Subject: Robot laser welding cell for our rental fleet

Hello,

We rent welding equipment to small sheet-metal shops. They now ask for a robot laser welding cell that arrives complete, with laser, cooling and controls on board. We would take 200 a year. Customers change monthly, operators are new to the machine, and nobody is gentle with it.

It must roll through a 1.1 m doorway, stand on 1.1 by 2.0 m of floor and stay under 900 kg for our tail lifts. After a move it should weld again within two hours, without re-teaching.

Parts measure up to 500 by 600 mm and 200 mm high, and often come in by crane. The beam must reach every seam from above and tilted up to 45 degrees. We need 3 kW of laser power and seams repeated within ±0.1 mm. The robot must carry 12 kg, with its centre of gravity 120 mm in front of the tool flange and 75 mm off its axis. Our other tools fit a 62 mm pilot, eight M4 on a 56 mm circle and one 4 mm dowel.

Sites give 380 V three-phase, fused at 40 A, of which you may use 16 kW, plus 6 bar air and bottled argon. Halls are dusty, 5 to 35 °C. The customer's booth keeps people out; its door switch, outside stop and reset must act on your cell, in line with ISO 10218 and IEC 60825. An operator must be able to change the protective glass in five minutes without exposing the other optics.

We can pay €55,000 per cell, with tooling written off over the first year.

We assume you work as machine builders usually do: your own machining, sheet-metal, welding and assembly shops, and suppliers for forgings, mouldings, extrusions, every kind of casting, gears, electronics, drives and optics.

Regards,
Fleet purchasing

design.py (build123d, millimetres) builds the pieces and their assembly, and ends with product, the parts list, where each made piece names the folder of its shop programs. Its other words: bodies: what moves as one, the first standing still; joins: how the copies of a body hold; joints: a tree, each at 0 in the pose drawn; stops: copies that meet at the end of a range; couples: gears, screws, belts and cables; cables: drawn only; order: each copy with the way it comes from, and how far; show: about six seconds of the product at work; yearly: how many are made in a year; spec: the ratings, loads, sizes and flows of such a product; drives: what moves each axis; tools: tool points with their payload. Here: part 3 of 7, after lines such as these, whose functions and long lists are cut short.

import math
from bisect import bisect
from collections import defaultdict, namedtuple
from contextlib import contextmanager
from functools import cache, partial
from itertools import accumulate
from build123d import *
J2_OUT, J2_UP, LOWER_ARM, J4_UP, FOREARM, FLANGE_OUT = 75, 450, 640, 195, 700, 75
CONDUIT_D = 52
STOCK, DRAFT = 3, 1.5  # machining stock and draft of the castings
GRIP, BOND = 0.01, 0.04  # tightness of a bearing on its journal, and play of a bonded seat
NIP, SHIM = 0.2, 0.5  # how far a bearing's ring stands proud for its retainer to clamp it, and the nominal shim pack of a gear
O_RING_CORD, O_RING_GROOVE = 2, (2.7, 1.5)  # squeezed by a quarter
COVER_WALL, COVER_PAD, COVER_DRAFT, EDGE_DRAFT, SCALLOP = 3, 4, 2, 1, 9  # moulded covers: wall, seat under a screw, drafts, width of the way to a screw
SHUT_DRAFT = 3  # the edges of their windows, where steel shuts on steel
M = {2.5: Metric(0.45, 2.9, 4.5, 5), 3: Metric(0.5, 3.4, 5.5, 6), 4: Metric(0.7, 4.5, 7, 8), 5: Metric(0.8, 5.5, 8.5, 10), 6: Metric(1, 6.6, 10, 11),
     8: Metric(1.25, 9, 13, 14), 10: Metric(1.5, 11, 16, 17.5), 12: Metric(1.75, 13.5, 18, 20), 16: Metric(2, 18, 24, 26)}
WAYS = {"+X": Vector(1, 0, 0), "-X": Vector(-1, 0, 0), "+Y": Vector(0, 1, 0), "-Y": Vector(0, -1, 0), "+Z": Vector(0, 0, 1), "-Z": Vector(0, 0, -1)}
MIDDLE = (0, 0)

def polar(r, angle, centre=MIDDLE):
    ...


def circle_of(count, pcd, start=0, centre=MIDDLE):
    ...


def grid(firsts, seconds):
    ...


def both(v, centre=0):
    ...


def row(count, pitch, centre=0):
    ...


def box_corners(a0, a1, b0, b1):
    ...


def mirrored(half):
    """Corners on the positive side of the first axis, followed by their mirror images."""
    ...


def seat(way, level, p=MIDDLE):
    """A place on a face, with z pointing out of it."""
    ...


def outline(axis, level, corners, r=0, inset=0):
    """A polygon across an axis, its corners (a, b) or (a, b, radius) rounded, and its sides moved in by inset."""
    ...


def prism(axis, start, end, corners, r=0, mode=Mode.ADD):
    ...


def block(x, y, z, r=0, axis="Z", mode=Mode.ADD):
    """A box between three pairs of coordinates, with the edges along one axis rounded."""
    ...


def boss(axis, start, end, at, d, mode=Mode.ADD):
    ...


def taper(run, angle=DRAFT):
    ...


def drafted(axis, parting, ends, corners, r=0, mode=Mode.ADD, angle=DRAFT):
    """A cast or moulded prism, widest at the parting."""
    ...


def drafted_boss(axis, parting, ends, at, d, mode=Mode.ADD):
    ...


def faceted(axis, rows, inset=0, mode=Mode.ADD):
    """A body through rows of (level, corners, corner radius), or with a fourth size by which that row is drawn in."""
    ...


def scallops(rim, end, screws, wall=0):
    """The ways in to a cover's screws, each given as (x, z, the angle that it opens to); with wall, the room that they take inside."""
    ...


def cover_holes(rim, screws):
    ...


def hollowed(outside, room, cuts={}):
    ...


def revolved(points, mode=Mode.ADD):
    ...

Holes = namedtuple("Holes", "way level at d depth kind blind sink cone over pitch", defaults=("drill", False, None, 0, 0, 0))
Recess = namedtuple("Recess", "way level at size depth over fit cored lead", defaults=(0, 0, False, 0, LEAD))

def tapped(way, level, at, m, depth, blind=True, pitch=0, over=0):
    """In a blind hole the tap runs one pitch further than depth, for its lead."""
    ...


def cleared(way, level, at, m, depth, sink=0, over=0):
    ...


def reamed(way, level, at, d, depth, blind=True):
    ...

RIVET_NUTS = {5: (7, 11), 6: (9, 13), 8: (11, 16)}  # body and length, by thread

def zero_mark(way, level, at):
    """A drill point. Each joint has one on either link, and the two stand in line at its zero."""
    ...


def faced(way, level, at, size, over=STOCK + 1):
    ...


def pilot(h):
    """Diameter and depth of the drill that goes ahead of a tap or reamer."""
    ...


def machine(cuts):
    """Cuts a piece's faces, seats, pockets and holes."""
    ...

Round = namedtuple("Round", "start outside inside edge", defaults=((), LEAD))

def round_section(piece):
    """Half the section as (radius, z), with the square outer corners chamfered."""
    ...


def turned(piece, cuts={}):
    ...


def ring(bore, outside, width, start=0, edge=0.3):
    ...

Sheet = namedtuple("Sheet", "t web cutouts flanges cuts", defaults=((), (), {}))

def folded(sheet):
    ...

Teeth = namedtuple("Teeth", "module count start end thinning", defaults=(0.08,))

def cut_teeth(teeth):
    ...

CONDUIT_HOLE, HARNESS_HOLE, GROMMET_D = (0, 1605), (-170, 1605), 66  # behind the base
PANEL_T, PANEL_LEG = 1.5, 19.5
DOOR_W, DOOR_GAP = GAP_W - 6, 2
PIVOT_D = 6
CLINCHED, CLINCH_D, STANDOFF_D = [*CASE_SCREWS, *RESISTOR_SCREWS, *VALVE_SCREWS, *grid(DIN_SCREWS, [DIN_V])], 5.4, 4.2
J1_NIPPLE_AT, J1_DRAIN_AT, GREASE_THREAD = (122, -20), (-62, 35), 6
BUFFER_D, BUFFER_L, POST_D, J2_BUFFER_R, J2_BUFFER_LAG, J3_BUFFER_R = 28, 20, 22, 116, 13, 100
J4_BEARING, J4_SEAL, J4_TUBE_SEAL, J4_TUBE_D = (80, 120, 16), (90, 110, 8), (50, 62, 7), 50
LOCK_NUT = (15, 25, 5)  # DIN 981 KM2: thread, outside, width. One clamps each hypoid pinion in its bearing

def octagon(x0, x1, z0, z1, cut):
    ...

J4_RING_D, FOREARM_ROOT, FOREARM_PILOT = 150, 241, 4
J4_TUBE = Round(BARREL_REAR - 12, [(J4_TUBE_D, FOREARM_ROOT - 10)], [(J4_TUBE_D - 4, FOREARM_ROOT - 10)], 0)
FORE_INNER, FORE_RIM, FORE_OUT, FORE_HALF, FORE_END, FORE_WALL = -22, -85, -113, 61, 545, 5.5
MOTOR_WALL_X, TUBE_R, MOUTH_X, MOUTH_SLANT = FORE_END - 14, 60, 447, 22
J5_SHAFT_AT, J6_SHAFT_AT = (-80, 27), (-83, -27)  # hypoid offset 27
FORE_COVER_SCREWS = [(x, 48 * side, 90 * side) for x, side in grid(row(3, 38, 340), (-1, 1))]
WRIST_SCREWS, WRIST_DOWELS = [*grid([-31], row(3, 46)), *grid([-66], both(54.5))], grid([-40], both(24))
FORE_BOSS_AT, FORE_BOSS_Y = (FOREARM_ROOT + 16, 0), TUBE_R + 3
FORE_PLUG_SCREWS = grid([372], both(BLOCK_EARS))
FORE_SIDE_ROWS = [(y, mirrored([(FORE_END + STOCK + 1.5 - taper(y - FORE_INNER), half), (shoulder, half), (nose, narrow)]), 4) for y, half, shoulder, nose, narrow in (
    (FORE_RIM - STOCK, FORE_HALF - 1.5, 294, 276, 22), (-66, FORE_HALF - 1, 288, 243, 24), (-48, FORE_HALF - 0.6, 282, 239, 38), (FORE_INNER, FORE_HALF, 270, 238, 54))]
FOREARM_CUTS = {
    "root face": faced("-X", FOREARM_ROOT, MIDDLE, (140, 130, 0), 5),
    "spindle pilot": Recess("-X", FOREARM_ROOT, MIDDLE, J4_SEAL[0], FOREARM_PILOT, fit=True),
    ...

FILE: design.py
def tube_section(x, inset=0):
    """The forearm's tube: round on the open side, flat toward the motors."""
    half, out = FORE_HALF - inset, TUBE_R - inset
    return outline("X", x, mirrored([(FORE_INNER, half), (out, half - taper(out - FORE_INNER), out - 3)]))


def fore_end_section(x, inset=0):
    return outline("X", x, mirrored([(FORE_INNER, FORE_HALF), (FORE_OUT, FORE_HALF - 2, 29)]), inset=inset)


@cache
def forearm_outside():
    """Tube with a slanted mouth, and beside it the open channel for the wrist's two motors."""
    root, floor, inside = FOREARM_ROOT - STOCK, FORE_INNER - FORE_WALL, FORE_HALF - FORE_WALL
    with BuildPart() as part:
        extrude(tube_section(root - 1), MOUTH_X - root + 2, dir=WAYS["+X"])
        prism("Z", *both(2 * FORE_HALF), [(root, FORE_INNER), (MOUTH_X, FORE_INNER), (MOUTH_X - taper(100, MOUTH_SLANT), FORE_INNER + 100), (root + taper(100, 1.1), FORE_INNER + 100)], mode=Mode.INTERSECT)
        faceted("Y", FORE_SIDE_ROWS)
        drafted_boss("Y", TUBE_R - 5, [FORE_BOSS_Y], [FORE_BOSS_AT], 28)
        with BuildPart():
            extrude(fore_end_section(MOTOR_WALL_X - 8, 0.8), 30, dir=WAYS["+X"])
            drafted("Y", FORE_INNER, [FORE_OUT - 1], box_corners(MOTOR_WALL_X - STOCK - 2, FORE_END + STOCK + 1.2, *both(2 * FORE_HALF)), mode=Mode.INTERSECT)
        with BuildPart(mode=Mode.SUBTRACT):
            loft([outline("Y", y, box_corners(295, MOTOR_WALL_X - STOCK, *both(inside)), 7, taper(y - FORE_RIM)) for y in (FORE_RIM - STOCK - 1, floor)], ruled=True)
            for x, z, _ in FORE_COVER_SCREWS:
                drafted("Y", floor, [FORE_RIM - 2 * STOCK], box_corners(x - (8 if x > 310 else 16), x + 8, *sorted((z * 0.84, z * 1.3))), 6, Mode.SUBTRACT)
            drafted_boss("Y", floor, [floor - 4], FORE_PLUG_SCREWS, 14, Mode.SUBTRACT)
    return part.part


@cache
def forearm_core(prints=70):
    with BuildPart() as part:
        loft([tube_section(FOREARM_ROOT + 26, FORE_WALL), tube_section(MOUTH_X + prints, FORE_WALL)], ruled=True)
        prism("Z", *both(2 * FORE_HALF), [(0, FORE_INNER), (MOUTH_X + prints, FORE_INNER), (MOUTH_X + prints - taper(100), FORE_INNER + 100), (0, FORE_INNER + 100)], mode=Mode.INTERSECT)
    return part.part


@cache
def make_forearm():
    return hollowed(forearm_outside(), forearm_core(), FOREARM_CUTS)


FORE_COVER_ROWS = [(276, 14, FORE_RIM - 4, 2), (296, FORE_HALF - 2, FORE_RIM - 12, 9), (330, FORE_HALF - 2, FORE_OUT + 3, 22), (400, FORE_HALF - 2, FORE_OUT, 26), (FORE_END, FORE_HALF - 2, FORE_OUT, 26)]
FORE_COVER_ENDS, FORE_COVER_WALL = (280, MOTOR_WALL_X - 1), 2.5


@cache
def forearm_cover_body(wall=0):
    """Crowned lid over the wrist motors, with a scallop at each screw."""
    with BuildPart() as part:
        loft([outline("X", x + wall, mirrored([(FORE_RIM + 1, half - wall), (out + wall, half - wall - taper(out - FORE_RIM, COVER_DRAFT), max(r - wall, 1))])) for x, half, out, r in FORE_COVER_ROWS], ruled=True)
        drafted("Y", FORE_RIM, [FORE_OUT - 1], box_corners(FORE_COVER_ENDS[0] + 1.5 * wall, FORE_COVER_ENDS[1] + wall, *both(2 * FORE_HALF)), 0, Mode.INTERSECT, SHUT_DRAFT)
        scallops(FORE_RIM, FORE_OUT, FORE_COVER_SCREWS, wall)
        if wall:
            cover_holes(FORE_RIM, FORE_COVER_SCREWS)
    return part.part


@cache
def make_forearm_cover():
    return hollowed(forearm_cover_body(), forearm_cover_body(FORE_COVER_WALL))


# ---------------------------------------------------------------- wrist and J5, in the forearm's coordinates
J5_AT, WRIST_D, WRIST_PARTING, WRIST_FLANGE_T = (FOREARM, 0), 104, -72, 12
J5_BEARING, J5_FACE, NECK_IN, NECK_OUT, WRIST_RIM = (70, 90, 10), -56, -62, -99, -96
J5_BOSS_D, J5_RETAINER_T, WRIST_CHAMBER_D, WRIST_CHAMBER_Y = WRIST_D + 1, 3, 86, J5_FACE - J5_BEARING[2]
J5_RETAINER_SCREWS, WRIST_COVER_SCREWS, WRIST_FLAT = circle_of(8, 97, 22.5), circle_of(6, 95), 46.5  # above and below, the case's flats run on from the neck
# Each hypoid pinion runs in a double-row bearing that takes its thrust both ways, and in a needle bearing beside its teeth
WRIST_SHAFTS, PINION_BEARING, PINION_NEEDLES, PINION_NEEDLES_X = (J5_SHAFT_AT, J6_SHAFT_AT), (15, 35, 15.9), (15, 21, 12), 647
LOCK_RING_THREAD, LOCK_RING_PITCH, PINION_BEARING_X = 36, 1.5, FORE_END + 0.5 + LOCK_NUT[2]
CUP_GRIP = 0.035  # a drawn cup in aluminium takes an R6 seat
PINION_SEAT, NEEDLE_SEAT = PINION_BEARING_X + PINION_BEARING[2] + SHIM - FORE_END, PINION_NEEDLES_X + PINION_NEEDLES[2] - FORE_END
WRIST_FLANGE = FORE_END + WRIST_FLANGE_T
WRIST_CUTS = {
    "bearing face": faced("+Y", J5_FACE - NIP, J5_AT, WRIST_D + 6),
    "bearing seat": Recess("+Y", J5_FACE - NIP, J5_AT, J5_BEARING[1], J5_BEARING[2] - NIP, fit=True),
    "retainer screws": tapped("+Y", J5_FACE - NIP, [(FOREARM + a, b) for a, b in J5_RETAINER_SCREWS], 3, 8),
    "inner screw seats": faced("+Y", -37, (WRIST_FLANGE + 10, 0), (20, 140, 0), 16),
    "upper screw seat": faced("+Y", -72, (WRIST_FLANGE + 10, 65), (20, 40, 5), 36),
    "lower screw seat": faced("+Y", -72, (WRIST_FLANGE + 10, -65), (20, 40, 5), 36),
    "cover face": faced("-Y", WRIST_RIM, J5_AT, WRIST_D + 2),
    "gear chamber": Recess("-Y", WRIST_RIM, J5_AT, WRIST_CHAMBER_D, WRIST_CHAMBER_Y - WRIST_RIM + 1, fit=True),
    "cover screws": tapped("-Y", WRIST_RIM, [(FOREARM + a, b) for a, b in WRIST_COVER_SCREWS], 3, 8),
    "flange face": faced("-X", FORE_END, (-68, 0), (104, 132, 0)),
    "pinion ways": Holes("-X", FORE_END, WRIST_SHAFTS, 18, 140, blind=True, sink=(PINION_NEEDLES[1] - 0.5, NEEDLE_SEAT + 1)),
    "shaft ways": Holes("-X", FORE_END, WRIST_SHAFTS, PINION_NEEDLES[1] + 1, PINION_NEEDLES_X - 1 - FORE_END, blind=True),
    **{f"{axis} pinion bearing": Recess("-X", FORE_END, p, PINION_BEARING[1], PINION_SEAT, fit=True, lead=0) for axis, p in zip(("J5", "J6"), WRIST_SHAFTS)},
    **{f"{axis} needle bearing": Recess("-X", PINION_NEEDLES_X - 1, p, PINION_NEEDLES[1] - CUP_GRIP, PINION_NEEDLES[2] + 1, fit=True, lead=0) for axis, p in zip(("J5", "J6"), WRIST_SHAFTS)},
    "lock rings": tapped("-X", FORE_END, WRIST_SHAFTS, LOCK_RING_THREAD, LOCK_NUT[2] + 1, True, LOCK_RING_PITCH),
    "flange screws": cleared("-X", FORE_END, WRIST_SCREWS, 5, WRIST_FLANGE_T),
    "dowels": reamed("-X", FORE_END, WRIST_DOWELS, 5, 7),
    "J5 zero mark": zero_mark("+Z", J5_BOSS_D / 2 - taper(10), (FOREARM, WRIST_PARTING + 10)),
}


@cache
def wrist_casting():
    """Flange, a neck round the two pinions that swells toward it, and the gear case of J5, which narrows toward its cover."""
    with BuildPart() as part:
        extrude(outline("X", FORE_END - 10, mirrored([(FORE_INNER - 1, FORE_HALF - 2, 4), (WRIST_PARTING, FORE_HALF, 0), (FORE_OUT + 2, FORE_HALF - 2, 28)])), 40, dir=WAYS["+X"])
        drafted("Y", WRIST_PARTING, (FORE_OUT, FORE_INNER), box_corners(FORE_END - STOCK - 0.5, WRIST_FLANGE + STOCK, *both(2 * FORE_HALF)), mode=Mode.INTERSECT)
        neck = mirrored([(FOREARM, 44), (640, 43), (FORE_END + 4, 48)])
        loft([outline("Y", y, neck, 4, inset) for y, inset in ((NECK_OUT, 5), (NECK_OUT + 5, 0.6), (WRIST_PARTING, 0), (NECK_IN - 2, 0.3), (NECK_IN, 2))], ruled=True)
        faceted("Y", [(y, box_corners(FORE_END + 6, x, *both(half)), 8) for y, x, half in ((NECK_IN - 3, 618, 41), (-50, 610, 39), (-39, 580, 36))])
        drafted("Y", WRIST_PARTING, [-43], box_corners(FORE_END + 6, 590, *both(42)), 6)
        drafted("Y", WRIST_PARTING, [NECK_OUT - 7], box_corners(FORE_END + 6, WRIST_FLANGE + 19, *both(50)), 5)  # round the pinions' bearings
        with BuildPart():
            drafted_boss("Y", WRIST_PARTING, (NECK_OUT - 0.5, J5_FACE + STOCK), [J5_AT], J5_BOSS_D)
            flats = ((NECK_OUT - 1, WRIST_FLAT - 0.2), (WRIST_RIM + 8, WRIST_FLAT + 0.2), (WRIST_PARTING, J5_BOSS_D / 2 + 0.5), (J5_FACE + 2 * STOCK, J5_BOSS_D / 2 + 0.5))
            faceted("Y", [(y, box_corners(*both(J5_BOSS_D, FOREARM), *both(half)), 0) for y, half in flats], mode=Mode.INTERSECT)
        drafted_boss("Y", NECK_OUT - 1, [WRIST_CHAMBER_Y - STOCK - 3], [J5_AT], WRIST_CHAMBER_D - 2 * STOCK, Mode.SUBTRACT)
    return part.part


@cache
def make_wrist_housing():
    with BuildPart() as part:
        add(wrist_casting())
        machine(WRIST_CUTS)
    return part.part


# Round pieces of J5; their z is the distance from the forearm's axis, toward the motors' side.
CROSS_BEARING, COVER_BEARING, CROSS_BEARING_ZS, WRIST_COVER_TOP = (12, 28, 8), (10, 19, 5), (59, 99), 107  # 6001 in the wrist body and 6800 in the cover
WRIST_COVER = Round(-WRIST_RIM - 2, [(WRIST_CHAMBER_D - 0.04, -WRIST_RIM), (WRIST_D, -WRIST_RIM + 3.5), (WRIST_D, WRIST_COVER_TOP, 70)],
                    [(WRIST_CHAMBER_D - 4, 97.5), (COVER_BEARING[1], CROSS_BEARING_ZS[1] + COVER_BEARING[2]), (13.5, 105), (0, WRIST_COVER_TOP)])
J5_GREASE = grid([0], both(28))  # drain and inlet, both with flush plugs that the head passes over
WRIST_COVER_CUTS = {
    "screws": cleared("+Z", WRIST_COVER_TOP, WRIST_COVER_SCREWS, 3, WRIST_COVER_TOP + WRIST_RIM, 8),
    "grease ports": tapped("+Z", WRIST_COVER_TOP, J5_GREASE, GREASE_THREAD, 10, False),
    **{f"flat {k}": Recess("+Z", WRIST_COVER_TOP, (0, y), (64, 12, 0), WRIST_COVER_TOP + WRIST_RIM + 0.3) for k, y in enumerate(both(WRIST_FLAT + 6), 1)}}
J5_RETAINER = Sheet(J5_RETAINER_T, J5_BOSS_D, [(*MIDDLE, 83)], cuts={"screws": Holes("-Z", 0, J5_RETAINER_SCREWS, M[3].clear, J5_RETAINER_T, cone=7)})
LOCK_RING = Round(0, [(LOCK_RING_THREAD, LOCK_NUT[2])], [(LOCK_NUT[1] + 2, LOCK_NUT[2])], 0.3)
LOCK_RING_CUTS = {"pin spanner holes": Holes("-Z", 0, circle_of(2, 31), 2.5, 2.5, blind=True)}
MITRE_APEX, MITRE_BORE, MITRE_D, MITRE_HUB_D = 40, 10, 26.6, 16  # the apex lies so far beside the hollow axis
MITRE_TOE, MITRE_PIN_Z, MITRE_BACK, MITRE_WASHER = 8.8, 15.5, 18, (MITRE_BORE + 0.2, MITRE_HUB_D, 1)  # from the apex
J6_RING_SEAT, J6_RING_PIN_Z, J6_RING_PIN_D = 82, 86, 4
CROSS_SHAFT = Round(MITRE_APEX + MITRE_TOE, [(MITRE_BORE, CROSS_BEARING_ZS[0]), (CROSS_BEARING[0] + GRIP, CROSS_BEARING_ZS[0] + CROSS_BEARING[2]), (14.5, J6_RING_SEAT - SHIM),
                                             (COVER_BEARING[0] + GRIP, CROSS_BEARING_ZS[1] + COVER_BEARING[2])], edge=0.3)
CROSS_SHAFT_CUTS = {"mitre pin": reamed("+X", MITRE_BORE / 2, [(0, MITRE_APEX + MITRE_PIN_Z)], 3, MITRE_BORE, False),
                    "ring gear pin": reamed("+X", COVER_BEARING[0] / 2, [(0, J6_RING_PIN_Z)], J6_RING_PIN_D, COVER_BEARING[0], False)}


@cache
def make_wrist_cover():
    return turned(WRIST_COVER, WRIST_COVER_CUTS)


@cache
def make_j5_retainer():
    return folded(J5_RETAINER)


@cache
def make_pinion_lock_ring():
    """It clamps a pinion's bearing on the shim that sets the pinion's depth in its gear."""
    return turned(LOCK_RING, LOCK_RING_CUTS)


@cache
def make_cross_shaft():
    return turned(CROSS_SHAFT, CROSS_SHAFT_CUTS)


# ---------------------------------------------------------------- wrist body and J6: the origin is the wrist centre, x along J6
J6_TEETH, J6_PINION_AT = (Teeth(1, 16, 40, 48.7, 0.01), Teeth(1, 64, 40.2, 49, 0.01)), (-MITRE_APEX, 0)  # pinion and gear, both case hardened
NEEDLE_BEARING, NEEDLE_X = (10, 14, 10), MITRE_BACK + MITRE_WASHER[2]  # two HK1010 carry the pinion
BUSH_D, BUSH_THROW = 18, 0.15  # their eccentric bush is turned until the mesh has no play, and set there with retaining compound
BUSH_AT = (J6_PINION_AT[0], BUSH_THROW)
GEAR_FLOOR, GEAR_COLLAR_D, MITRE_CAP = NEEDLE_X + 2 * NEEDLE_BEARING[2], 46, (47, 4)
J6_INNER_SEAL = (GEAR_COLLAR_D, 54, 4)  # it runs on the gear's collar, and keeps the grease from the hollow axis
J6_RING_REAR, J6_RING_STEP, J6_RING_FRONT, BRIDGE_R, BRIDGE_OUT = 32, 54.5, 64, 40, -52
J6_BLOCK_HALF, J6_BLOCK_CHAMFER, BRIDGE_FLARE = 58, 27, 22
J6_OCTAGON = [(*p, 3) for p in octagon(*both(55), *both(55), 32)]  # the step in front of the block, and its retainer
J6_BEARING, J6_SEAL = (70, 100, 13), (78, 88, 4)
J6_BEARING_X = J6_RING_FRONT - J6_BEARING[2]
FLANGE_PILOT, FLANGE_BORE, FLANGE_SCREWS, FLANGE_DOWEL = 62, 44, circle_of(8, 56, 22.5), [polar(28, 90)]  # hollow tool flange: 62 h6, 8 x M4 on 56, 4 H7
J5_GEAR_PILOT, J5_SHOULDER_D, J5_GEAR_SCREWS = 1.6, 76, circle_of(10, 38)  # so deep the ring gear stands in the bearing
J5_HUB_END = J5_FACE - J5_BEARING[2] + J5_GEAR_PILOT + SHIM + 0.1
J6_GREASE, J6_GREASE_Y = grid([43], both(22)), J6_BLOCK_HALF - 6  # drain and inlet
J6_GEAR_SCREWS, J6_RETAINER_SCREWS = circle_of(8, 53), circle_of(8, 109, 22.5)

WRIST_BODY_CUTS = {
    "cross bearing": Recess("-Y", J5_HUB_END, MIDDLE, CROSS_BEARING[1], -J5_HUB_END - CROSS_BEARING_ZS[0], fit=True),
    "mitre way": Recess("-Y", -CROSS_BEARING_ZS[0], MIDDLE, MITRE_D + 0.4, 6),
    "gear screws": tapped("-Y", J5_HUB_END, J5_GEAR_SCREWS, 4, 6),
    "cap seat": Recess("+Y", FORE_INNER, MIDDLE, MITRE_CAP[0], MITRE_CAP[1], fit=True),
    "mitre room": Recess("+Y", FORE_INNER - MITRE_CAP[1], MIDDLE, (2 * NEEDLE_X, 36, 10), MITRE_APEX + MITRE_D / 2 + 0.5 + FORE_INNER - MITRE_CAP[1]),
    "bearing seat": Recess("+X", J6_RING_FRONT - NIP, MIDDLE, J6_BEARING[1], J6_BEARING[2] - NIP, fit=True),
    "bearing relief": Recess("+X", J6_BEARING_X, MIDDLE, 91, 3),
    "gear room": Recess("+X", J6_BEARING_X - 3, MIDDLE, 70, J6_BEARING_X - 3 - GEAR_FLOOR),
    "seal seat": Recess("+X", GEAR_FLOOR, MIDDLE, *J6_INNER_SEAL[1:], fit=True),
    "hollow": Recess("+X", GEAR_FLOOR - J6_INNER_SEAL[2], MIDDLE, GEAR_COLLAR_D + 0.3, GEAR_FLOOR - J6_INNER_SEAL[2] - J6_RING_REAR + 0.5),
    "pinion room": Recess("+X", J6_BEARING_X, J6_PINION_AT, BUSH_D + 1.4, J6_BEARING_X - GEAR_FLOOR),
    "bush seat": Recess("+X", GEAR_FLOOR, BUSH_AT, BUSH_D, GEAR_FLOOR - NEEDLE_X + 1, fit=True, lead=0),
    "retainer screws": tapped("+X", J6_RING_FRONT - NIP, J6_RETAINER_SCREWS, 3, 8),
    "drain seat": faced("+Y", J6_GREASE_Y, J6_GREASE[0], 15, 7),
    "inlet seat": faced("+Y", J6_GREASE_Y, J6_GREASE[1], 15, 7),
    "grease ports": tapped("+Y", J6_GREASE_Y, J6_GREASE, GREASE_THREAD, 8, over=5),
    "grease ways": Holes("+Y", J6_GREASE_Y - 8, J6_GREASE, 4, 21),
    "J5 zero mark": zero_mark("+Z", BRIDGE_R, (0, BRIDGE_OUT + 5)),
}


@cache
def wrist_body_blank():
    """The stepped block of J6 on a flaring bridge that passes beside the hollow axis, with the hub of J5 on its outer face."""
    half, flat = J6_BLOCK_HALF, J6_BLOCK_HALF - J6_BLOCK_CHAMFER
    with BuildPart() as part:
        prism("X", J6_RING_REAR, J6_RING_STEP, mirrored([(half, flat, 4), (flat, half, 4), (BRIDGE_OUT, half)]))
        prism("X", J6_RING_STEP, J6_RING_FRONT - NIP, J6_OCTAGON)
        prism("Y", BRIDGE_OUT, FORE_INNER, mirrored([(J6_RING_REAR, half), (J6_RING_REAR - BRIDGE_FLARE, BRIDGE_R, 25), (-BRIDGE_R, BRIDGE_R, BRIDGE_R - 1)]))
        boss("Y", J5_FACE, BRIDGE_OUT, [MIDDLE], J5_SHOULDER_D)
        boss("Y", J5_HUB_END, J5_FACE, [MIDDLE], J5_BEARING[0])
    return part.part


@cache
def make_wrist_body():
    with BuildPart() as part:
        add(wrist_body_blank())
        machine(WRIST_BODY_CUTS)
    return part.part


# Round pieces of J6; their z is the wrist body's x.
J6_PINION = Round(MITRE_TOE, [(MITRE_BORE, J6_TEETH[0].start), (J6_TEETH[0].count + 2, J6_TEETH[0].end)], edge=0.3)
J6_PINION_CUTS = {"mitre pin": reamed("+X", MITRE_BORE / 2, [(0, MITRE_PIN_Z)], 3, MITRE_BORE, False)}
ECCENTRIC_BUSH = Round(0, [(BUSH_D - BOND, GEAR_FLOOR - NEEDLE_X)], edge=0.3)
BUSH_CUTS = {"bearing seat": Recess("-Z", 0, (0, -BUSH_THROW), NEEDLE_BEARING[1] - 2 * GRIP, GEAR_FLOOR - NEEDLE_X, fit=True, lead=0),
             "setting slot": Recess("-Z", 0, MIDDLE, (BUSH_D + 6, 4, 0), 1)}
GEAR_SPIGOT_D, GEAR_SPIGOT_END = 47, J6_BEARING_X + 2.5  # it centres the gear in the flange
J6_GEAR = Round(J6_RING_REAR + 1, [(GEAR_COLLAR_D, J6_TEETH[1].start), (J6_TEETH[1].count + 2, J6_TEETH[1].end), (GEAR_SPIGOT_D - 0.02, GEAR_SPIGOT_END)], [(FLANGE_BORE, GEAR_SPIGOT_END)], 0.3)
J6_GEAR_CUTS = {"screws": cleared("-Z", J6_TEETH[1].start, J6_GEAR_SCREWS, 3, J6_TEETH[1].end - J6_TEETH[1].start, 3)}
J6_WASHER = Sheet(J6_BEARING_X - J6_TEETH[1].end, J6_SEAL[0], [(*MIDDLE, GEAR_SPIGOT_D + 0.3)], cuts={
    "screws": cleared("+Z", J6_BEARING_X - J6_TEETH[1].end, J6_GEAR_SCREWS, 3, J6_BEARING_X - J6_TEETH[1].end)})
TOOL_FLANGE = Round(J6_BEARING_X + 0.2, [(J6_BEARING[0], J6_RING_FRONT), (J6_SEAL[0], FLANGE_OUT - 5), (FLANGE_PILOT - 0.02, FLANGE_OUT)],
                    [(GEAR_SPIGOT_D, GEAR_SPIGOT_END + 0.5), (FLANGE_BORE, FLANGE_OUT)], 0.3)
TOOL_FLANGE_CUTS = {"tool screws": tapped("+Z", FLANGE_OUT, FLANGE_SCREWS, 4, 8), "tool dowel": reamed("+Z", FLANGE_OUT, FLANGE_DOWEL, 4, 6),
                    "gear screws": tapped("-Z", TOOL_FLANGE.start, J6_GEAR_SCREWS, 3, 7), "J6 zero mark": zero_mark("+Z", FLANGE_OUT - 5, (J6_SEAL[0] / 2 - 2.5, 0))}
J6_RETAINER_T, J6_NOSE_D, J6_NOSE_END = 3, 98, FLANGE_OUT - 5
J6_RETAINER_CUTS = {
    "seal seat": Recess("+Z", J6_NOSE_END, MIDDLE, J6_SEAL[1], J6_NOSE_END - J6_RING_FRONT + 0.3, fit=True),
    "screws": Holes("+Z", J6_RING_FRONT + J6_RETAINER_T, J6_RETAINER_SCREWS, M[3].clear, J6_RETAINER_T, cone=7),
    "J6 zero mark": zero_mark("+Z", J6_NOSE_END, (J6_SEAL[1] / 2 + 2.75, 0))}


@cache
def make_j6_pinion():
    with BuildPart() as part:
        revolved(round_section(J6_PINION))
        cut_teeth(J6_TEETH[0])
        machine(J6_PINION_CUTS)
    return part.part


@cache
def make_eccentric_bush():
    return turned(ECCENTRIC_BUSH, BUSH_CUTS)


@cache
def make_j6_gear():
    with BuildPart() as part:
        revolved(round_section(J6_GEAR))
        cut_teeth(J6_TEETH[1])
        machine(J6_GEAR_CUTS)
    return part.part


@cache
def make_j6_washer():
    return folded(J6_WASHER)


@cache
def make_tool_flange():
    return turned(TOOL_FLANGE, TOOL_FLANGE_CUTS)


@cache
def j6_retainer_blank():
    with BuildPart() as part:
        prism("Z", J6_RING_FRONT, J6_RING_FRONT + J6_RETAINER_T, J6_OCTAGON)
        boss("Z", J6_RING_FRONT, J6_NOSE_END, [MIDDLE], J6_NOSE_D)
    return part.part


@cache
def make_j6_retainer():
    with BuildPart() as part:
        add(j6_retainer_blank())
        machine(J6_RETAINER_CUTS)
    return part.part


# ---------------------------------------------------------------- welding head: the origin is the middle of the tool flange, x along the beam
HEAD_BACK, HEAD_FRONT, HEAD_HALF, HEAD_TOP, HEAD_FOOT, FOCUS_FOOT = 105, 213, 27, 8, 78, 150
BEAM_AT, FIBRE_AT, MIRROR_X = (0, 135), (0, 189), 43  # the focused beam, the collimated beam, the fold between them
BRACKET_HALF, BRACKET_BACK, BRACKET_FLOOR, BRACKET_WALL = 35, -3, 9, 12
BRACKET_PROFILE = [(BRACKET_BACK, -37), (BRACKET_FLOOR, -37), (BRACKET_FLOOR, -2, 10), (84, 90), (84, HEAD_BACK), (BRACKET_BACK, HEAD_BACK)]
HEAD_SCREWS = grid((29, 57), both(20))
HEAD_BRACKET_CUTS = {
    "flange pilot": Recess("-X", BRACKET_BACK, MIDDLE, FLANGE_PILOT, -BRACKET_BACK, fit=True),
    "hollow": Recess("-X", 0, MIDDLE, FLANGE_BORE, BRACKET_FLOOR),
    "flange screws": cleared("-X", 0, FLANGE_SCREWS, 4, BRACKET_FLOOR),
    "flange dowel": reamed("-X", 0, FLANGE_DOWEL, 4, BRACKET_FLOOR, False),
    "pocket": Recess("+X", 84, (0, HEAD_BACK - BRACKET_WALL - 60), (61, 120, 8), 84 - BRACKET_FLOOR),
    "head screws": cleared("+Z", HEAD_BACK, HEAD_SCREWS, 5, BRACKET_WALL),
}


@cache
def head_bracket_blank():
    with BuildPart() as part:
        prism("Y", -BRACKET_HALF, BRACKET_HALF, BRACKET_PROFILE)
    return part.part


@cache
def make_head_bracket():
    with BuildPart() as part:
        add(head_bracket_blank())
        machine(HEAD_BRACKET_CUTS)
    return part.part


def tube_screws(centre, half):
    return grid(both(half, centre[0]), both(half, centre[1]))


CAMERA_SCREWS, COLLIMATOR_SCREWS, FOCUS_SCREWS = tube_screws(BEAM_AT, 20), tube_screws(FIBRE_AT, 19), tube_screws(BEAM_AT, 20)
MOUNT_THREAD, C_MOUNT, FITTING_THREAD = (24, 1), (25.4, 0.794), 8  # C-mount: 1"-32 UN
# The two scanners stand crossed. The first turns about the collimated beam and swings the spot along y, the second turns about y and swings it along z.
# Each has a plain barrel, which is turned until the pilot beam stands in the middle of the nozzle, and clamped there
SCANNERS, SCANNER_D = (("+X", HEAD_FOOT, FIBRE_AT), ("-Y", -HEAD_HALF, (MIRROR_X, BEAM_AT[1]))), 24
SCANNER_CLAMP, SCANNER_CLAMP_SCREWS, SLIT = (42, 32, 10), grid([16.5], both(10)), 2
OPTICS_PILOT, WATER_AT, DRIVER_SCREWS = (42, 3), (66, 162), grid(both(29, MIRROR_X), both(7, -4))
MIRROR_COVER_AT, MIRROR_COVER_SCREWS = (MIRROR_X, 131), grid(both(27), (-11, 17))
MIRROR_HOUSING_CUTS = {
    "focus bore": Recess("-X", HEAD_TOP, BEAM_AT, 24, HEAD_FOOT - HEAD_TOP),
    "collimator bore": Recess("-X", HEAD_TOP, FIBRE_AT, SCANNER_D - 1, MIRROR_X + 12 - HEAD_TOP),
    "tube screws": tapped("-X", HEAD_TOP, CAMERA_SCREWS + COLLIMATOR_SCREWS, 3, 8),
    "lens pilot": Recess("+X", HEAD_FOOT, BEAM_AT, *OPTICS_PILOT, fit=True),
    "focus screws": tapped("+X", HEAD_FOOT, FOCUS_SCREWS, 4, 9),
    "fold bore": Holes("+Z", HEAD_FRONT, [(MIRROR_X, 0)], 22, HEAD_FRONT - BEAM_AT[1]),
    "driver screws": tapped("+Z", HEAD_FRONT, DRIVER_SCREWS, 3, 6),
    "bracket screws": tapped("-Z", HEAD_BACK, HEAD_SCREWS, 5, 9),
    **{f"scanner seat {k}": Recess(*place, SCANNER_D, 24, fit=True) for k, place in enumerate(SCANNERS, 1)},
    **{f"clamp screws {k}": tapped(way, level, [(p[0] + a, p[1] + b) for a, b in SCANNER_CLAMP_SCREWS], 3, 7) for k, (way, level, p) in enumerate(SCANNERS, 1)},
    "mirror window": Recess("+Y", HEAD_HALF, SCANNERS[1][2], SCANNER_D, 24),
    "cover screws": tapped("+Y", HEAD_HALF, [(MIRROR_COVER_AT[0] + a, MIRROR_COVER_AT[1] + b) for a, b in MIRROR_COVER_SCREWS], 3, 5.5),
    "water way": Holes("-Y", -HEAD_HALF, [WATER_AT], FITTING_THREAD - 1, 2 * HEAD_HALF),
    "water inlet": tapped("-Y", -HEAD_HALF, [WATER_AT], FITTING_THREAD, 8, False, 1),
    "water outlet": tapped("+Y", HEAD_HALF, [WATER_AT], FITTING_THREAD, 8, False, 1),
}


@cache
def mirror_housing_blank():
    with BuildPart() as part:
        block((HEAD_TOP, HEAD_FOOT), both(HEAD_HALF), (HEAD_BACK, HEAD_FRONT), 2, "X")
    return part.part


@cache
def make_mirror_housing():
    with BuildPart() as part:
        add(mirror_housing_blank())
        machine(MIRROR_HOUSING_CUTS)
    return part.part


MIRROR_COVER = Sheet(1.5, [(*p, 2) for p in box_corners(*both(33), *both(23))], [(a, -b, M[3].clear) for a, b in MIRROR_COVER_SCREWS])
SCANNER_CLAMP_CUTS = {
    "barrel seat": Recess("+Z", SCANNER_CLAMP[2], MIDDLE, SCANNER_D, SCANNER_CLAMP[2] + 0.3, fit=True),
    "foot screws": cleared("+Z", SCANNER_CLAMP[2], SCANNER_CLAMP_SCREWS, 3, SCANNER_CLAMP[2]),
    "screw": cleared("+Y", SCANNER_CLAMP[1] / 2, [(-SCANNER_CLAMP_SCREWS[0][0], SCANNER_CLAMP[2] / 2)], 4, SCANNER_CLAMP[1] / 2),
    "thread": tapped("+Y", 0, [(-SCANNER_CLAMP_SCREWS[0][0], SCANNER_CLAMP[2] / 2)], 4, SCANNER_CLAMP[1] / 2, False)}


@cache
def make_mirror_cover():
    return folded(MIRROR_COVER)


@cache
def scanner_clamp_blank():
    with BuildPart() as part:
        block(both(SCANNER_CLAMP[0] / 2), both(SCANNER_CLAMP[1] / 2), (0, SCANNER_CLAMP[2]), 1)
    return part.part


@cache
def make_scanner_clamp():
    with BuildPart() as part:
        add(scanner_clamp_blank())
        machine(SCANNER_CLAMP_CUTS)
        block((-SCANNER_CLAMP[0] / 2, 0), both(SLIT / 2), (0, SCANNER_CLAMP[2]), mode=Mode.SUBTRACT)
    return part.part


# The two square tubes stand on z = 0 about their own axes. An O-ring in each keeps its glasses on their seat.
LensTube = namedtuple("LensTube", "side height flange screws thread glasses set_screws top_screws")
TUBE_FLANGE_T, TUBE_LENS, FILTER_T, SQUEEZED = 6, (28, 8), 2, O_RING_GROOVE[1]
HOUSING_SCREW_HALF = 13
CAMERA_TUBE = LensTube(35, 75, 48, tube_screws(MIDDLE, 20), C_MOUNT, FILTER_T + TUBE_LENS[1], (("+X", 17.5), ("-Y", -17.5)), tube_screws(MIDDLE, HOUSING_SCREW_HALF))
COLLIMATOR_TUBE = LensTube(35, 52, 46, tube_screws(MIDDLE, 19), MOUNT_THREAD, TUBE_LENS[1], (), ())


def lens_set_screws(tube):
    return {f"set screw {way}": tapped(way, level, [(0, TUBE_FLANGE_T + 3)], 4, 4, False) for way, level in tube.set_screws}


def lens_tube_cuts(tube):
    mount = tapped("+Z", tube.height, [MIDDLE], tube.thread[0], 9, False, tube.thread[1])
    bore = pilot(mount)[0]
    on_top = {"housing screws": tapped("+Z", tube.height, tube.top_screws, 4, 10)} if tube.top_screws else {}
    return {"mount": mount, "bore": Holes("+Z", tube.height, [MIDDLE], bore, tube.height), **on_top, "screws": cleared("-Z", 0, tube.screws, 3, TUBE_FLANGE_T),
            "lens seat": Recess("-Z", 0, MIDDLE, TUBE_LENS[0] + 0.05, tube.glasses + SQUEEZED, fit=True, cored=bore), **lens_set_screws(tube)}


@cache
def lens_tube_blank(side, height, flange):
    with BuildPart() as part:
        block(both(flange / 2), both(flange / 2), (0, TUBE_FLANGE_T), 2)
        prism("Z", TUBE_FLANGE_T, height, octagon(*both(side / 2), *both(side / 2), 3))
    return part.part


def lens_tube(tube):
    with BuildPart() as part:
        add(lens_tube_blank(*tube[:3]))
        machine(lens_tube_cuts(tube))
    return part.part


@cache
def make_camera_tube():
    return lens_tube(CAMERA_TUBE)


@cache
def make_collimator_tube():
    return lens_tube(COLLIMATOR_TUBE)


# The camera's housing stands on its tube, and carries the rod on the beam's axis, so far from J6 that both pass round the wrist.
CAMERA, C_MOUNT_L, C_RING_T = (28, 22), 3.8, 3  # diameter and length
CAMERA_FOOT, CAMERA_TOP, CAMERA_ZS = HEAD_TOP - CAMERA_TUBE.height, -120, (116, 166)
CAMERA_LEAD_X = CAMERA_FOOT - C_RING_T - CAMERA[1] + 6
ROD_D, ROD_TOP = 16, -385
ROD_SOCKET, ROD_PIN, ROD_PIN_X = 20, (5, 50), CAMERA_TOP + 11  # the rod keeps its full section into the housing, and is bonded and pinned there
CAMERA_HOUSING_CUTS = {
    "camera room": Recess("+X", CAMERA_FOOT, BEAM_AT, CAMERA[0] + 0.5, C_RING_T + CAMERA[1] + 1),
    "rod": reamed("-X", CAMERA_TOP, [BEAM_AT], ROD_D, ROD_SOCKET),
    "screws": cleared("-X", CAMERA_TOP, tube_screws(BEAM_AT, HOUSING_SCREW_HALF), 4, CAMERA_FOOT - CAMERA_TOP, 6),
    "rod pin": reamed("-Y", -HEAD_HALF, [(ROD_PIN_X, BEAM_AT[1])], ROD_PIN[0], 2 * HEAD_HALF, False),
    "lead way": Holes("-Y", -HEAD_HALF, [(CAMERA_LEAD_X, BEAM_AT[1])], 10, HEAD_HALF - 10)}


@cache
def camera_housing_blank():
    with BuildPart() as part:
        block((CAMERA_TOP, CAMERA_FOOT), both(HEAD_HALF), CAMERA_ZS, 2, "X")
    return part.part


@cache
def make_camera_housing():
    with BuildPart() as part:
        add(camera_housing_blank())
        machine(CAMERA_HOUSING_CUTS)
    return part.part


FOCUS_HALF, FOCUS_TOP, BEAM_WAY = 26, 99, 23
FOCUS_LENS, FOCAL_LENGTH, FOCUS_LENS_X = (37, 18), 200, HEAD_FOOT - OPTICS_PILOT[1] + SQUEEZED
FOCUS_X = FOCUS_LENS_X + FOCUS_LENS[1] / 2 + FOCAL_LENGTH
FIXED_GLASS, LENS_SPACER = (FOCUS_LENS[0], 4), (26, FOCUS_LENS[0], 1)  # they share the lens's seat, and cover the lens while the drawer is out
# The cover glass lies in a drawer that pulls out at the back, under an O-ring that seals it to the lens housing
GLASS, DRAWER_W, DRAWER_T, DRAWER_X, DRAWER_LIP = (28, 4), 32, 7, FOCUS_TOP + OPTICS_PILOT[1] + 0.1, 4
DRAWER_BACK, DRAWER_SCREW = BEAM_AT[1] - FOCUS_HALF, [(116, 0)]
TRACKER_SCREWS, KNIFE_SCREWS, GAS_SCREWS = grid((113, 125), [-14]), grid((116, 140), BEAM_AT[1:]), grid((118, 134), [BEAM_AT[1] - 2])
NOZZLE_SEAT, NOZZLE_FLAT, NOZZLE_SCREW_X = (24, 10), 0.5, 145
LENS_HOUSING_CUTS = {
    "lens seat": Recess("-X", HEAD_FOOT - OPTICS_PILOT[1] + 0.2, BEAM_AT, FOCUS_LENS[0] + 0.05, FOCUS_LENS[1] + LENS_SPACER[2] + FIXED_GLASS[1] + SQUEEZED - 0.2, fit=True),
    "beam way": Holes("+X", FOCUS_TOP + OPTICS_PILOT[1], [BEAM_AT], BEAM_WAY, 10),
    "screws": cleared("+X", FOCUS_TOP, FOCUS_SCREWS, 4, FOCUS_TOP - HEAD_FOOT)}
FOCUS_HOUSING_CUTS = {
    "lens pilot": Recess("-X", FOCUS_TOP, BEAM_AT, OPTICS_PILOT[0], OPTICS_PILOT[1] + 0.2, fit=True),
    "drawer way": Recess("-X", FOCUS_TOP, (0, BEAM_AT[1] - 10), (DRAWER_W + 0.2, DRAWER_W + 20.2, 6), DRAWER_X + DRAWER_T + 0.1 - FOCUS_TOP),
    "nozzle seat": Recess("+X", FOCUS_FOOT, BEAM_AT, NOZZLE_SEAT[0], NOZZLE_SEAT[1] + 0.5, fit=True),
    "beam way": Holes("+X", FOCUS_FOOT, [BEAM_AT], BEAM_WAY, FOCUS_FOOT - DRAWER_X),
    "screws": cleared("+X", FOCUS_FOOT, FOCUS_SCREWS, 4, 24, 20),
    "screw ways": cleared("-X", FOCUS_TOP, FOCUS_SCREWS, 4, FOCUS_FOOT - FOCUS_TOP - 22),
    "tracker screws": tapped("+Z", BEAM_AT[1] + FOCUS_HALF, TRACKER_SCREWS, 4, 9),
    "drawer screw": tapped("-Z", DRAWER_BACK, DRAWER_SCREW, 4, 9),
    "gas block screws": tapped("-Y", -FOCUS_HALF, GAS_SCREWS, 4, 8),
    "nozzle screw": tapped("-Y", -FOCUS_HALF, [(NOZZLE_SCREW_X, BEAM_AT[1])], 4, FOCUS_HALF - NOZZLE_SEAT[0] / 2 + 0.5, False),
    "air knife screws": tapped("+Y", FOCUS_HALF, KNIFE_SCREWS, 4, 8),
}
DRAWER_CUTS = {
    "glass seat": Recess("-X", DRAWER_X, BEAM_AT, GLASS[0] + 0.05, GLASS[1] + SQUEEZED - 0.1, fit=True, lead=0),
    "beam way": Holes("+X", DRAWER_X + DRAWER_T, [BEAM_AT], BEAM_WAY, DRAWER_T),
    "screw": cleared("-Z", DRAWER_BACK - DRAWER_LIP, DRAWER_SCREW, 4, DRAWER_LIP)}


@cache
def lens_housing_blank():
    with BuildPart() as part:
        block((HEAD_FOOT, FOCUS_TOP), both(FOCUS_HALF), both(FOCUS_HALF, BEAM_AT[1]), 2, "X")
        boss("X", LENS_HOUSING_CUTS["lens seat"].level, FOCUS_TOP + OPTICS_PILOT[1], [BEAM_AT], OPTICS_PILOT[0] - 0.03)
    return part.part


@cache
def make_lens_housing():
    with BuildPart() as part:
        add(lens_housing_blank())
        machine(LENS_HOUSING_CUTS)
    return part.part


@cache
def glass_drawer_blank():
    with BuildPart() as part:
        prism("X", DRAWER_X, DRAWER_X + DRAWER_T, [(-DRAWER_W / 2, DRAWER_BACK), (DRAWER_W / 2, DRAWER_BACK), *((side * DRAWER_W / 2, BEAM_AT[1] + DRAWER_W / 2, 7) for side in (1, -1))])
        block((FOCUS_TOP - 2, DRAWER_SCREW[0][0] + 6), both(DRAWER_W / 2), (DRAWER_BACK - DRAWER_LIP, DRAWER_BACK))
    return part.part


@cache
def make_glass_drawer():
    with BuildPart() as part:
        add(glass_drawer_blank())
        machine(DRAWER_CUTS)
    return part.part


@cache
def focus_housing_blank():
    with BuildPart() as part:
        block((FOCUS_TOP, FOCUS_FOOT), both(FOCUS_HALF), both(FOCUS_HALF, BEAM_AT[1]), 2, "X")
    return part.part


@cache
def make_focus_housing():
    with BuildPart() as part:
        add(focus_housing_blank())
        machine(FOCUS_HOUSING_CUTS)
    return part.part


# The shielding gas goes down a pipe on the far side, past the cross jet, to a mouth that stands GAS_GAP from the focus
GAS_BLOCK, GAS_AT = ((112, 140), (-FOCUS_HALF - 18, -FOCUS_HALF), (126, 158)), (-35, 149)
GAS_PIPE, GAS_PIPE_X, GAS_ANGLE, GAS_BEND, GAS_GAP = (10, 1), 130, 35, 25, 40  # diameter and wall, start, bend and its radius
GAS_OFFSET = Vector(0, *BEAM_AT) - Vector(0, *GAS_AT)
GAS_PATH = [Vector(GAS_PIPE_X, *GAS_AT), Vector(FOCUS_X - GAS_OFFSET.length / math.tan(math.radians(GAS_ANGLE)), *GAS_AT)]
GAS_PATH.append(Vector(FOCUS_X, *BEAM_AT) + (GAS_PATH[1] - Vector(FOCUS_X, *BEAM_AT)).normalized() * GAS_GAP)
GAS_BLOCK_CUTS = {
    "pipe": Holes("+X", GAS_BLOCK[0][1], [GAS_AT], 6, 21, blind=True, sink=(GAS_PIPE[0] + 0.1, GAS_BLOCK[0][1] - GAS_PIPE_X)),
    "inlet": tapped("-Y", GAS_BLOCK[1][0], [(121, GAS_AT[1])], FITTING_THREAD, 7, True, 1),
    "screws": cleared("-Y", GAS_BLOCK[1][0], GAS_SCREWS, 4, 18)}


@cache
def gas_block_blank():
    with BuildPart() as part:
        block(*GAS_BLOCK, 2, "Y")
    return part.part


@cache
def make_gas_block():
    with BuildPart() as part:
        add(gas_block_blank())
        machine(GAS_BLOCK_CUTS)
    return part.part


@cache
def make_gas_pipe():
    d, wall = GAS_PIPE
    with BuildPart() as part:
        with BuildLine() as path:
            FilletPolyline(*GAS_PATH, radius=GAS_BEND)
        with BuildSketch(Plane(GAS_PATH[0], z_dir=WAYS["+X"])):
            Circle(d / 2)
            Circle(d / 2 - wall, mode=Mode.SUBTRACT)
        sweep(path=path.line)
    return part.part


TRACKER_SEAT, TRACKER_FRONT, TRACKER_Y = 132, 250, (-62, 8)
TRACKER_BRACKET_HALF, TRACKER_LIP_X, TRACKER_LIP_Y = 38, 151, 10
TRACKER_TOP_SCREWS, TRACKER_SLOTS = grid((-30, -4), [228]), (103, 122)
TRACKER_BRACKET_PROFILE = [(96, BEAM_AT[1] + FOCUS_HALF), (TRACKER_SEAT, BEAM_AT[1] + FOCUS_HALF), (TRACKER_SEAT, TRACKER_FRONT - 6), (TRACKER_LIP_X, TRACKER_FRONT - 6), (TRACKER_LIP_X, TRACKER_FRONT), (96, TRACKER_FRONT)]
TRACKER_BRACKET_CUTS = {
    "lightening pocket": Recess("-X", 96, (0, 196), (64, 42, 7), 30),
    "tracker screws": cleared("-X", 96, TRACKER_TOP_SCREWS, 4, TRACKER_SEAT - 96, 28),
    "head screws": cleared("+Z", TRACKER_FRONT, TRACKER_SCREWS, 4, TRACKER_FRONT - BEAM_AT[1] - FOCUS_HALF, TRACKER_FRONT - BEAM_AT[1] - FOCUS_HALF - 8),
    **{f"slot at {x}": Recess("+Y", TRACKER_BRACKET_HALF, (x, 196), (5, 28, 2.49), 6.5) for x in TRACKER_SLOTS},
    "spare threads": tapped("+Y", TRACKER_BRACKET_HALF, grid(TRACKER_SLOTS, [230]), 6, 10),
}


@cache
def tracker_bracket_blank():
    with BuildPart() as part:
        prism("Y", *both(TRACKER_BRACKET_HALF), TRACKER_BRACKET_PROFILE)
        block((TRACKER_SEAT, TRACKER_LIP_X), (TRACKER_LIP_Y, TRACKER_BRACKET_HALF), (TRACKER_FRONT - 6, TRACKER_FRONT), mode=Mode.SUBTRACT)
    return part.part


@cache
def make_tracker_bracket():
    with BuildPart() as part:
        add(tracker_bracket_blank())
        machine(TRACKER_BRACKET_CUTS)
    return part.part


# Round pieces of the head; their z is the head's x.
TIP_X, TIP_END, TIP_THREAD, JET_X = 195, 203, 14, 182
NOZZLE_TUBE = Round(FOCUS_FOOT - NOZZLE_SEAT[1], [(NOZZLE_SEAT[0] - 0.02, FOCUS_FOOT), (28, TIP_X - 8), (28, TIP_X, 20)], [(18, TIP_X - 8), (TIP_THREAD, TIP_X)])
NOZZLE_CUTS = {"cross jet window": Recess("-X", -14, (0, JET_X - 2), (14, 12, 4), 28), "flat": Recess("-X", -NOZZLE_SEAT[0] / 2, (0, NOZZLE_SCREW_X), (16, 6, 2.99), NOZZLE_FLAT)}
NOZZLE_TIP = Round(TIP_X - 8, [(TIP_THREAD, TIP_X - 2), (TIP_THREAD - 1.6, TIP_X), (18, TIP_X + 4), (18, TIP_END, 14)], [(10, TIP_END)])
ROD = Round(ROD_TOP, [(ROD_D, CAMERA_TOP - 1), (ROD_D, CAMERA_TOP, ROD_D - BOND), (ROD_D - BOND, CAMERA_TOP + ROD_SOCKET)], edge=1)
ROD_CUTS = {"pin": reamed("+X", ROD_D / 2, [(0, ROD_PIN_X)], ROD_PIN[0], ROD_D, False)}
# The conduit's end clamp: a slit block on the rod, a plate in the block's rebate, and the holder on the plate. x runs from the rod to the conduit.
CLAMP_X, CLAMP_H, CLAMP_REACH, CLAMP_TURN, SLEEVE_D = -305, 38, 92, 121, 60
ROD_BLOCK_H, ROD_BLOCK_BACK, ROD_BLOCK_FACE, ROD_BLOCK_END = 46, ROD_D / 2 + 4, -40, 46
CLAMP_PLATE_T, CLAMP_PLATE_H, CLAMP_PLATE_XS, CLAMP_PLATE_Y = 6, 52, (30, 90), -SLEEVE_D / 2 - 6
CLAMP_PLATE_SCREWS, PINCH_SCREWS = grid(row(3, 18, 56), [0]), grid([-22], both(12))
ROD_BLOCK_PROFILE = [(-ROD_BLOCK_BACK, ROD_BLOCK_FACE, 2), (ROD_BLOCK_END, ROD_BLOCK_FACE), (ROD_BLOCK_END, -16, 2), (14, ROD_BLOCK_BACK, 8), (-ROD_BLOCK_BACK, ROD_BLOCK_BACK, ROD_BLOCK_BACK)]
ROD_BLOCK_CUTS = {
    "rod seat": reamed("-Z", -ROD_BLOCK_H / 2, [MIDDLE], ROD_D, ROD_BLOCK_H, False),
    "screws": cleared("-X", -ROD_BLOCK_BACK, PINCH_SCREWS, 5, ROD_BLOCK_BACK),
    "threads": tapped("-X", 0, PINCH_SCREWS, 5, 14),
    "rebate": Recess("-Y", ROD_BLOCK_FACE, (CLAMP_PLATE_XS[0] + 12, 0), (24, ROD_BLOCK_H + 22, 0), CLAMP_PLATE_Y - ROD_BLOCK_FACE),
    "plate screw": tapped("-Y", CLAMP_PLATE_Y, CLAMP_PLATE_SCREWS[:1], 5, 10)}
CLAMP_PLATE = Sheet(CLAMP_PLATE_T, [(*p, 2) for p in box_corners(*CLAMP_PLATE_XS, *both(CLAMP_PLATE_H / 2))], cuts={"screws": cleared("+Z", CLAMP_PLATE_T, CLAMP_PLATE_SCREWS, 5, CLAMP_PLATE_T)})


@cache
def make_nozzle_tube():
    """The cross jet blows through its window, between the cover glass and the tip."""
    return turned(NOZZLE_TUBE, NOZZLE_CUTS)


@cache
def make_nozzle_tip():
    return turned(NOZZLE_TIP)


@cache
def make_support_rod():
    return turned(ROD, ROD_CUTS)


@cache
def rod_block_blank():
    with BuildPart() as part:
        prism("Z", *both(ROD_BLOCK_H / 2), ROD_BLOCK_PROFILE)
    return part.part


@cache
def make_rod_block():
    with BuildPart() as part:
        add(rod_block_blank())
        machine(ROD_BLOCK_CUTS)
        block(both(SLIT / 2), (ROD_BLOCK_FACE, 0), both(ROD_BLOCK_H / 2), mode=Mode.SUBTRACT)
    return part.part


@cache
def make_clamp_plate():
    return folded(CLAMP_PLATE)


# ---------------------------------------------------------------- standard parts
def hexagon(across, start, end, mode=Mode.ADD):
    prism("Z", start, end, circle_of(6, across / math.cos(math.radians(30))), mode=mode)


@cache
def make_cap_screw(m, length):
    with BuildPart() as part:
        revolved(round_section(Round(-length, [(m, 0), (M[m].head, m)], edge=m / 10)))
        hexagon(0.8 * m, m / 2, m, Mode.SUBTRACT)
    return part.part


@cache
def make_button_screw(m, length):
    with BuildPart() as part:
        revolved([(0, -length), (m / 2, -length), (m / 2, 0), (0.95 * m, 0), (0.95 * m, 0.3 * m, 0.3 * m), (0.38 * m, 0.55 * m), (0, 0.55 * m)])
        hexagon(0.6 * m, m / 4, m, Mode.SUBTRACT)
    return part.part


@cache
def make_countersunk_screw(m, length):
    with BuildPart() as part:
        revolved(round_section(Round(-length, [(m, -0.62 * m), (m, 0, 2.24 * m)], edge=m / 10)))
        hexagon(0.6 * m, -0.4 * m, 0, Mode.SUBTRACT)
    return part.part


@cache
def make_set_screw(m, length):
    with BuildPart() as part:
        revolved(round_section(Round(-length, [(m, 0)], edge=m / 10)))
        hexagon(m / 2, -0.4 * m, 0, Mode.SUBTRACT)
    return part.part


@cache
def make_tapping_screw(d, length):
    return turned(Round(-length, [(0.8, 0.8 * d - length, d), (d, 0), (8, 2), (8, 3.5, 5.2)], edge=0))


@cache
def make_shoulder_screw():
    with BuildPart() as part:
        revolved(round_section(Round(-14, [(5, -DOOR_GAP - PANEL_T - 0.5), (PIVOT_D, 0), (10, 4)], edge=0.3)))
        hexagon(3, 1.5, 4, Mode.SUBTRACT)
    return part.part


@cache
def make_nut(m, across, height):
    with BuildPart() as part:
        hexagon(across, 0, height)
        boss("Z", 0, height, [MIDDLE], m, Mode.SUBTRACT)
    return part.part


@cache
def make_stiff_nut():
    """M5 with a nylon insert."""
    with BuildPart() as part:
        add(make_nut(5, 8, 4.7))
        revolved(round_section(Round(4.7, [(7.5, 6.2, 6.4)], [(5, 6.2)], 0)))
    return part.part


RIVET_NUT_SLEEVE = 0.4  # the share of its length that has no thread


@cache
def make_rivet_nut(m):
    body, length = RIVET_NUTS[m]
    return turned(Round(-length, [(body, -0.5), (body, 0, body + 1)], [(m, -RIVET_NUT_SLEEVE * length), (m + 0.2, 0)], 0))


@cache
def make_clinch_nut():
    return turned(Round(-0.9, [(CLINCH_D, 0), (7.9, 2)], [(4, 2)], 0))


STUD_FOOT, STUD_L, EARTH_TAG = 1.5, 12, (5.3, 10, 1)


@cache
def make_earth_stud():
    return turned(Round(0, [(12, STUD_FOOT), (5, STUD_L)], edge=0.3))


@cache
def make_eyebolt():
    """DIN 580 M10."""
    with BuildPart() as part:
        revolved(round_section(Round(-17, [(10, 0), (25, 4), (25, 8, 14)])))
        with Locations(seat("+X", 0, (0, 22.5))):
            Torus(17.5, 4.9)
    return part.part


@cache
def make_grease_nipple():
    with BuildPart() as part:
        revolved(round_section(Round(-6, [(GREASE_THREAD, 0), (4.8, 6), (6.5, 10)])))
        hexagon(7, 0, 3)
    return part.part


@cache
def make_dowel(d, length):
    return ring(0, d, length, edge=d / 10)


@cache
def make_spring_pin(d, length):
    """Coiled from strip. It is 0.2 over its hole when free, and is drawn nearly as fitted"""
    return ring(d / 2, d + 0.08, length)


@cache
def make_diamond_pin(d, length, shank):
    """An f7 dowel whose head is relieved along x, so that it only clocks the piece on it."""
    with BuildPart() as part:
        add(make_dowel(d - 0.025, length))
        for side in (-1, 1):
            prism("Z", shank, length, [(side * x * d, y * d) for x, y in ((0.05, 0.6), (0.4, 0), (0.05, -0.6), (0.6, -0.6), (0.6, 0.6))], mode=Mode.SUBTRACT)
    return part.part


@cache
def make_ring(bore, outside, width):
    """A washer, sleeve, lens or cover glass."""
    return ring(bore, outside, width, edge=0)


@cache
def make_inner_ring(bore, outside, width):
    return ring(bore, bore + 0.32 * (outside - bore), width, edge=0)


@cache
def make_outer_ring(bore, outside, width):
    return ring(bore + 0.32 * (outside - bore) + 0.4, outside, width)


@cache
def make_lip_seal(shaft, outside, width):
    """Cased lip seal, open toward z = 0."""
    r, case = shaft / 2, outside / 2
    with BuildPart() as part:
        revolved([(case, 0.4), (case, width), (r + 0.8, width), (r, 0.35 * width), (r + 0.6, 0.1 * width), (r + 1.4, 0.1 * width), (r + 1.8, width - 1), (case - 1, width - 1), (case - 1, 0), (case - 0.4, 0)])
    return part.part


@cache
def make_needle_bearing(bore, outside, width):
    """The cup with its needles; they leave the shaft 0.03 of play."""
    return ring(bore + 0.03, outside, width)


@cache
def make_lock_nut():
    """Slotted shaft nut; its coned side bears on the inner ring alone."""
    m, outside, width = LOCK_NUT
    with BuildPart() as part:
        revolved(round_section(Round(0, [(outside, width - 1.5), (outside, width, m + 4)], [(m, width)], 0.3)))
        with PolarLocations(outside / 2, 4):
            Box(4, 4, 2 * width, mode=Mode.SUBTRACT)
    return part.part


@cache
def make_sealing_cap():
    return turned(Round(0, [MITRE_CAP], [(MITRE_CAP[0] - 3, MITRE_CAP[1] - 1.5), (0, MITRE_CAP[1])], 0.3))


@cache
def make_edge_bush():
    return turned(Round(-3, [(J4_TUBE_D, 0), (J4_TUBE.inside[0][0] - BOND, 8)], [(J4_TUBE_D - 9, 8)], 1.5))


PANEL_NUTS = {"Panel nut M22": (22, 1, 27, 4), "Gland nut M32": (32, 1.5, 38, 5), "Plug nut M40": (40, 1.5, 46, 5)}  # thread, pitch, across flats, height
MAINS_D, WASHERS = 21, {6: (6.4, 12, 1.6), 8: (8.4, 16, 1.6), 10: (10.5, 20, 2)}
TABLE_PIN, DECK_PIN, WRIST_PIN = (12, 26, 13.5), (8, 18, 9.7), (5, 12, 6.5)  # diameter, length, and how far it is set in


def make_panel_nut(name):
    m, _, across, height = PANEL_NUTS[name]
    return make_nut(m, across, height)


@cache
def make_o_ring(bore):
    with BuildPart() as part:
        Torus((bore + O_RING_CORD) / 2, O_RING_CORD / 2)
    return part.part


@cache
def make_buffer():
    """Polyurethane sleeve, stretched over its post."""
    return ring(POST_D - 0.6, BUFFER_D, BUFFER_L, edge=1)


@cache
def make_gland(thread, cable):
    with BuildPart() as part:
        revolved(round_section(Round(-9, [(thread, 0), (thread + 2, 16), (thread + 2, 22, cable + 3)], [(cable + 0.5, 22)])))
        for start, end in ((0, 4), (7, 15)):
            hexagon(thread + 4, start, end)
        boss("Z", 0, 16, [MIDDLE], cable + 0.5, Mode.SUBTRACT)
    return part.part


@cache
def make_grommet(sheet):
    return turned(Round(-3, [(GROMMET_D + 6, 0), (GROMMET_D, sheet), (GROMMET_D + 6, sheet + 3)], [(CONDUIT_D + 4, sheet + 3)], 1))


@cache
def make_cell():
    return turned(Round(0, [(CELL_D, CELL_L - 1.2), (5.1, CELL_L)]))
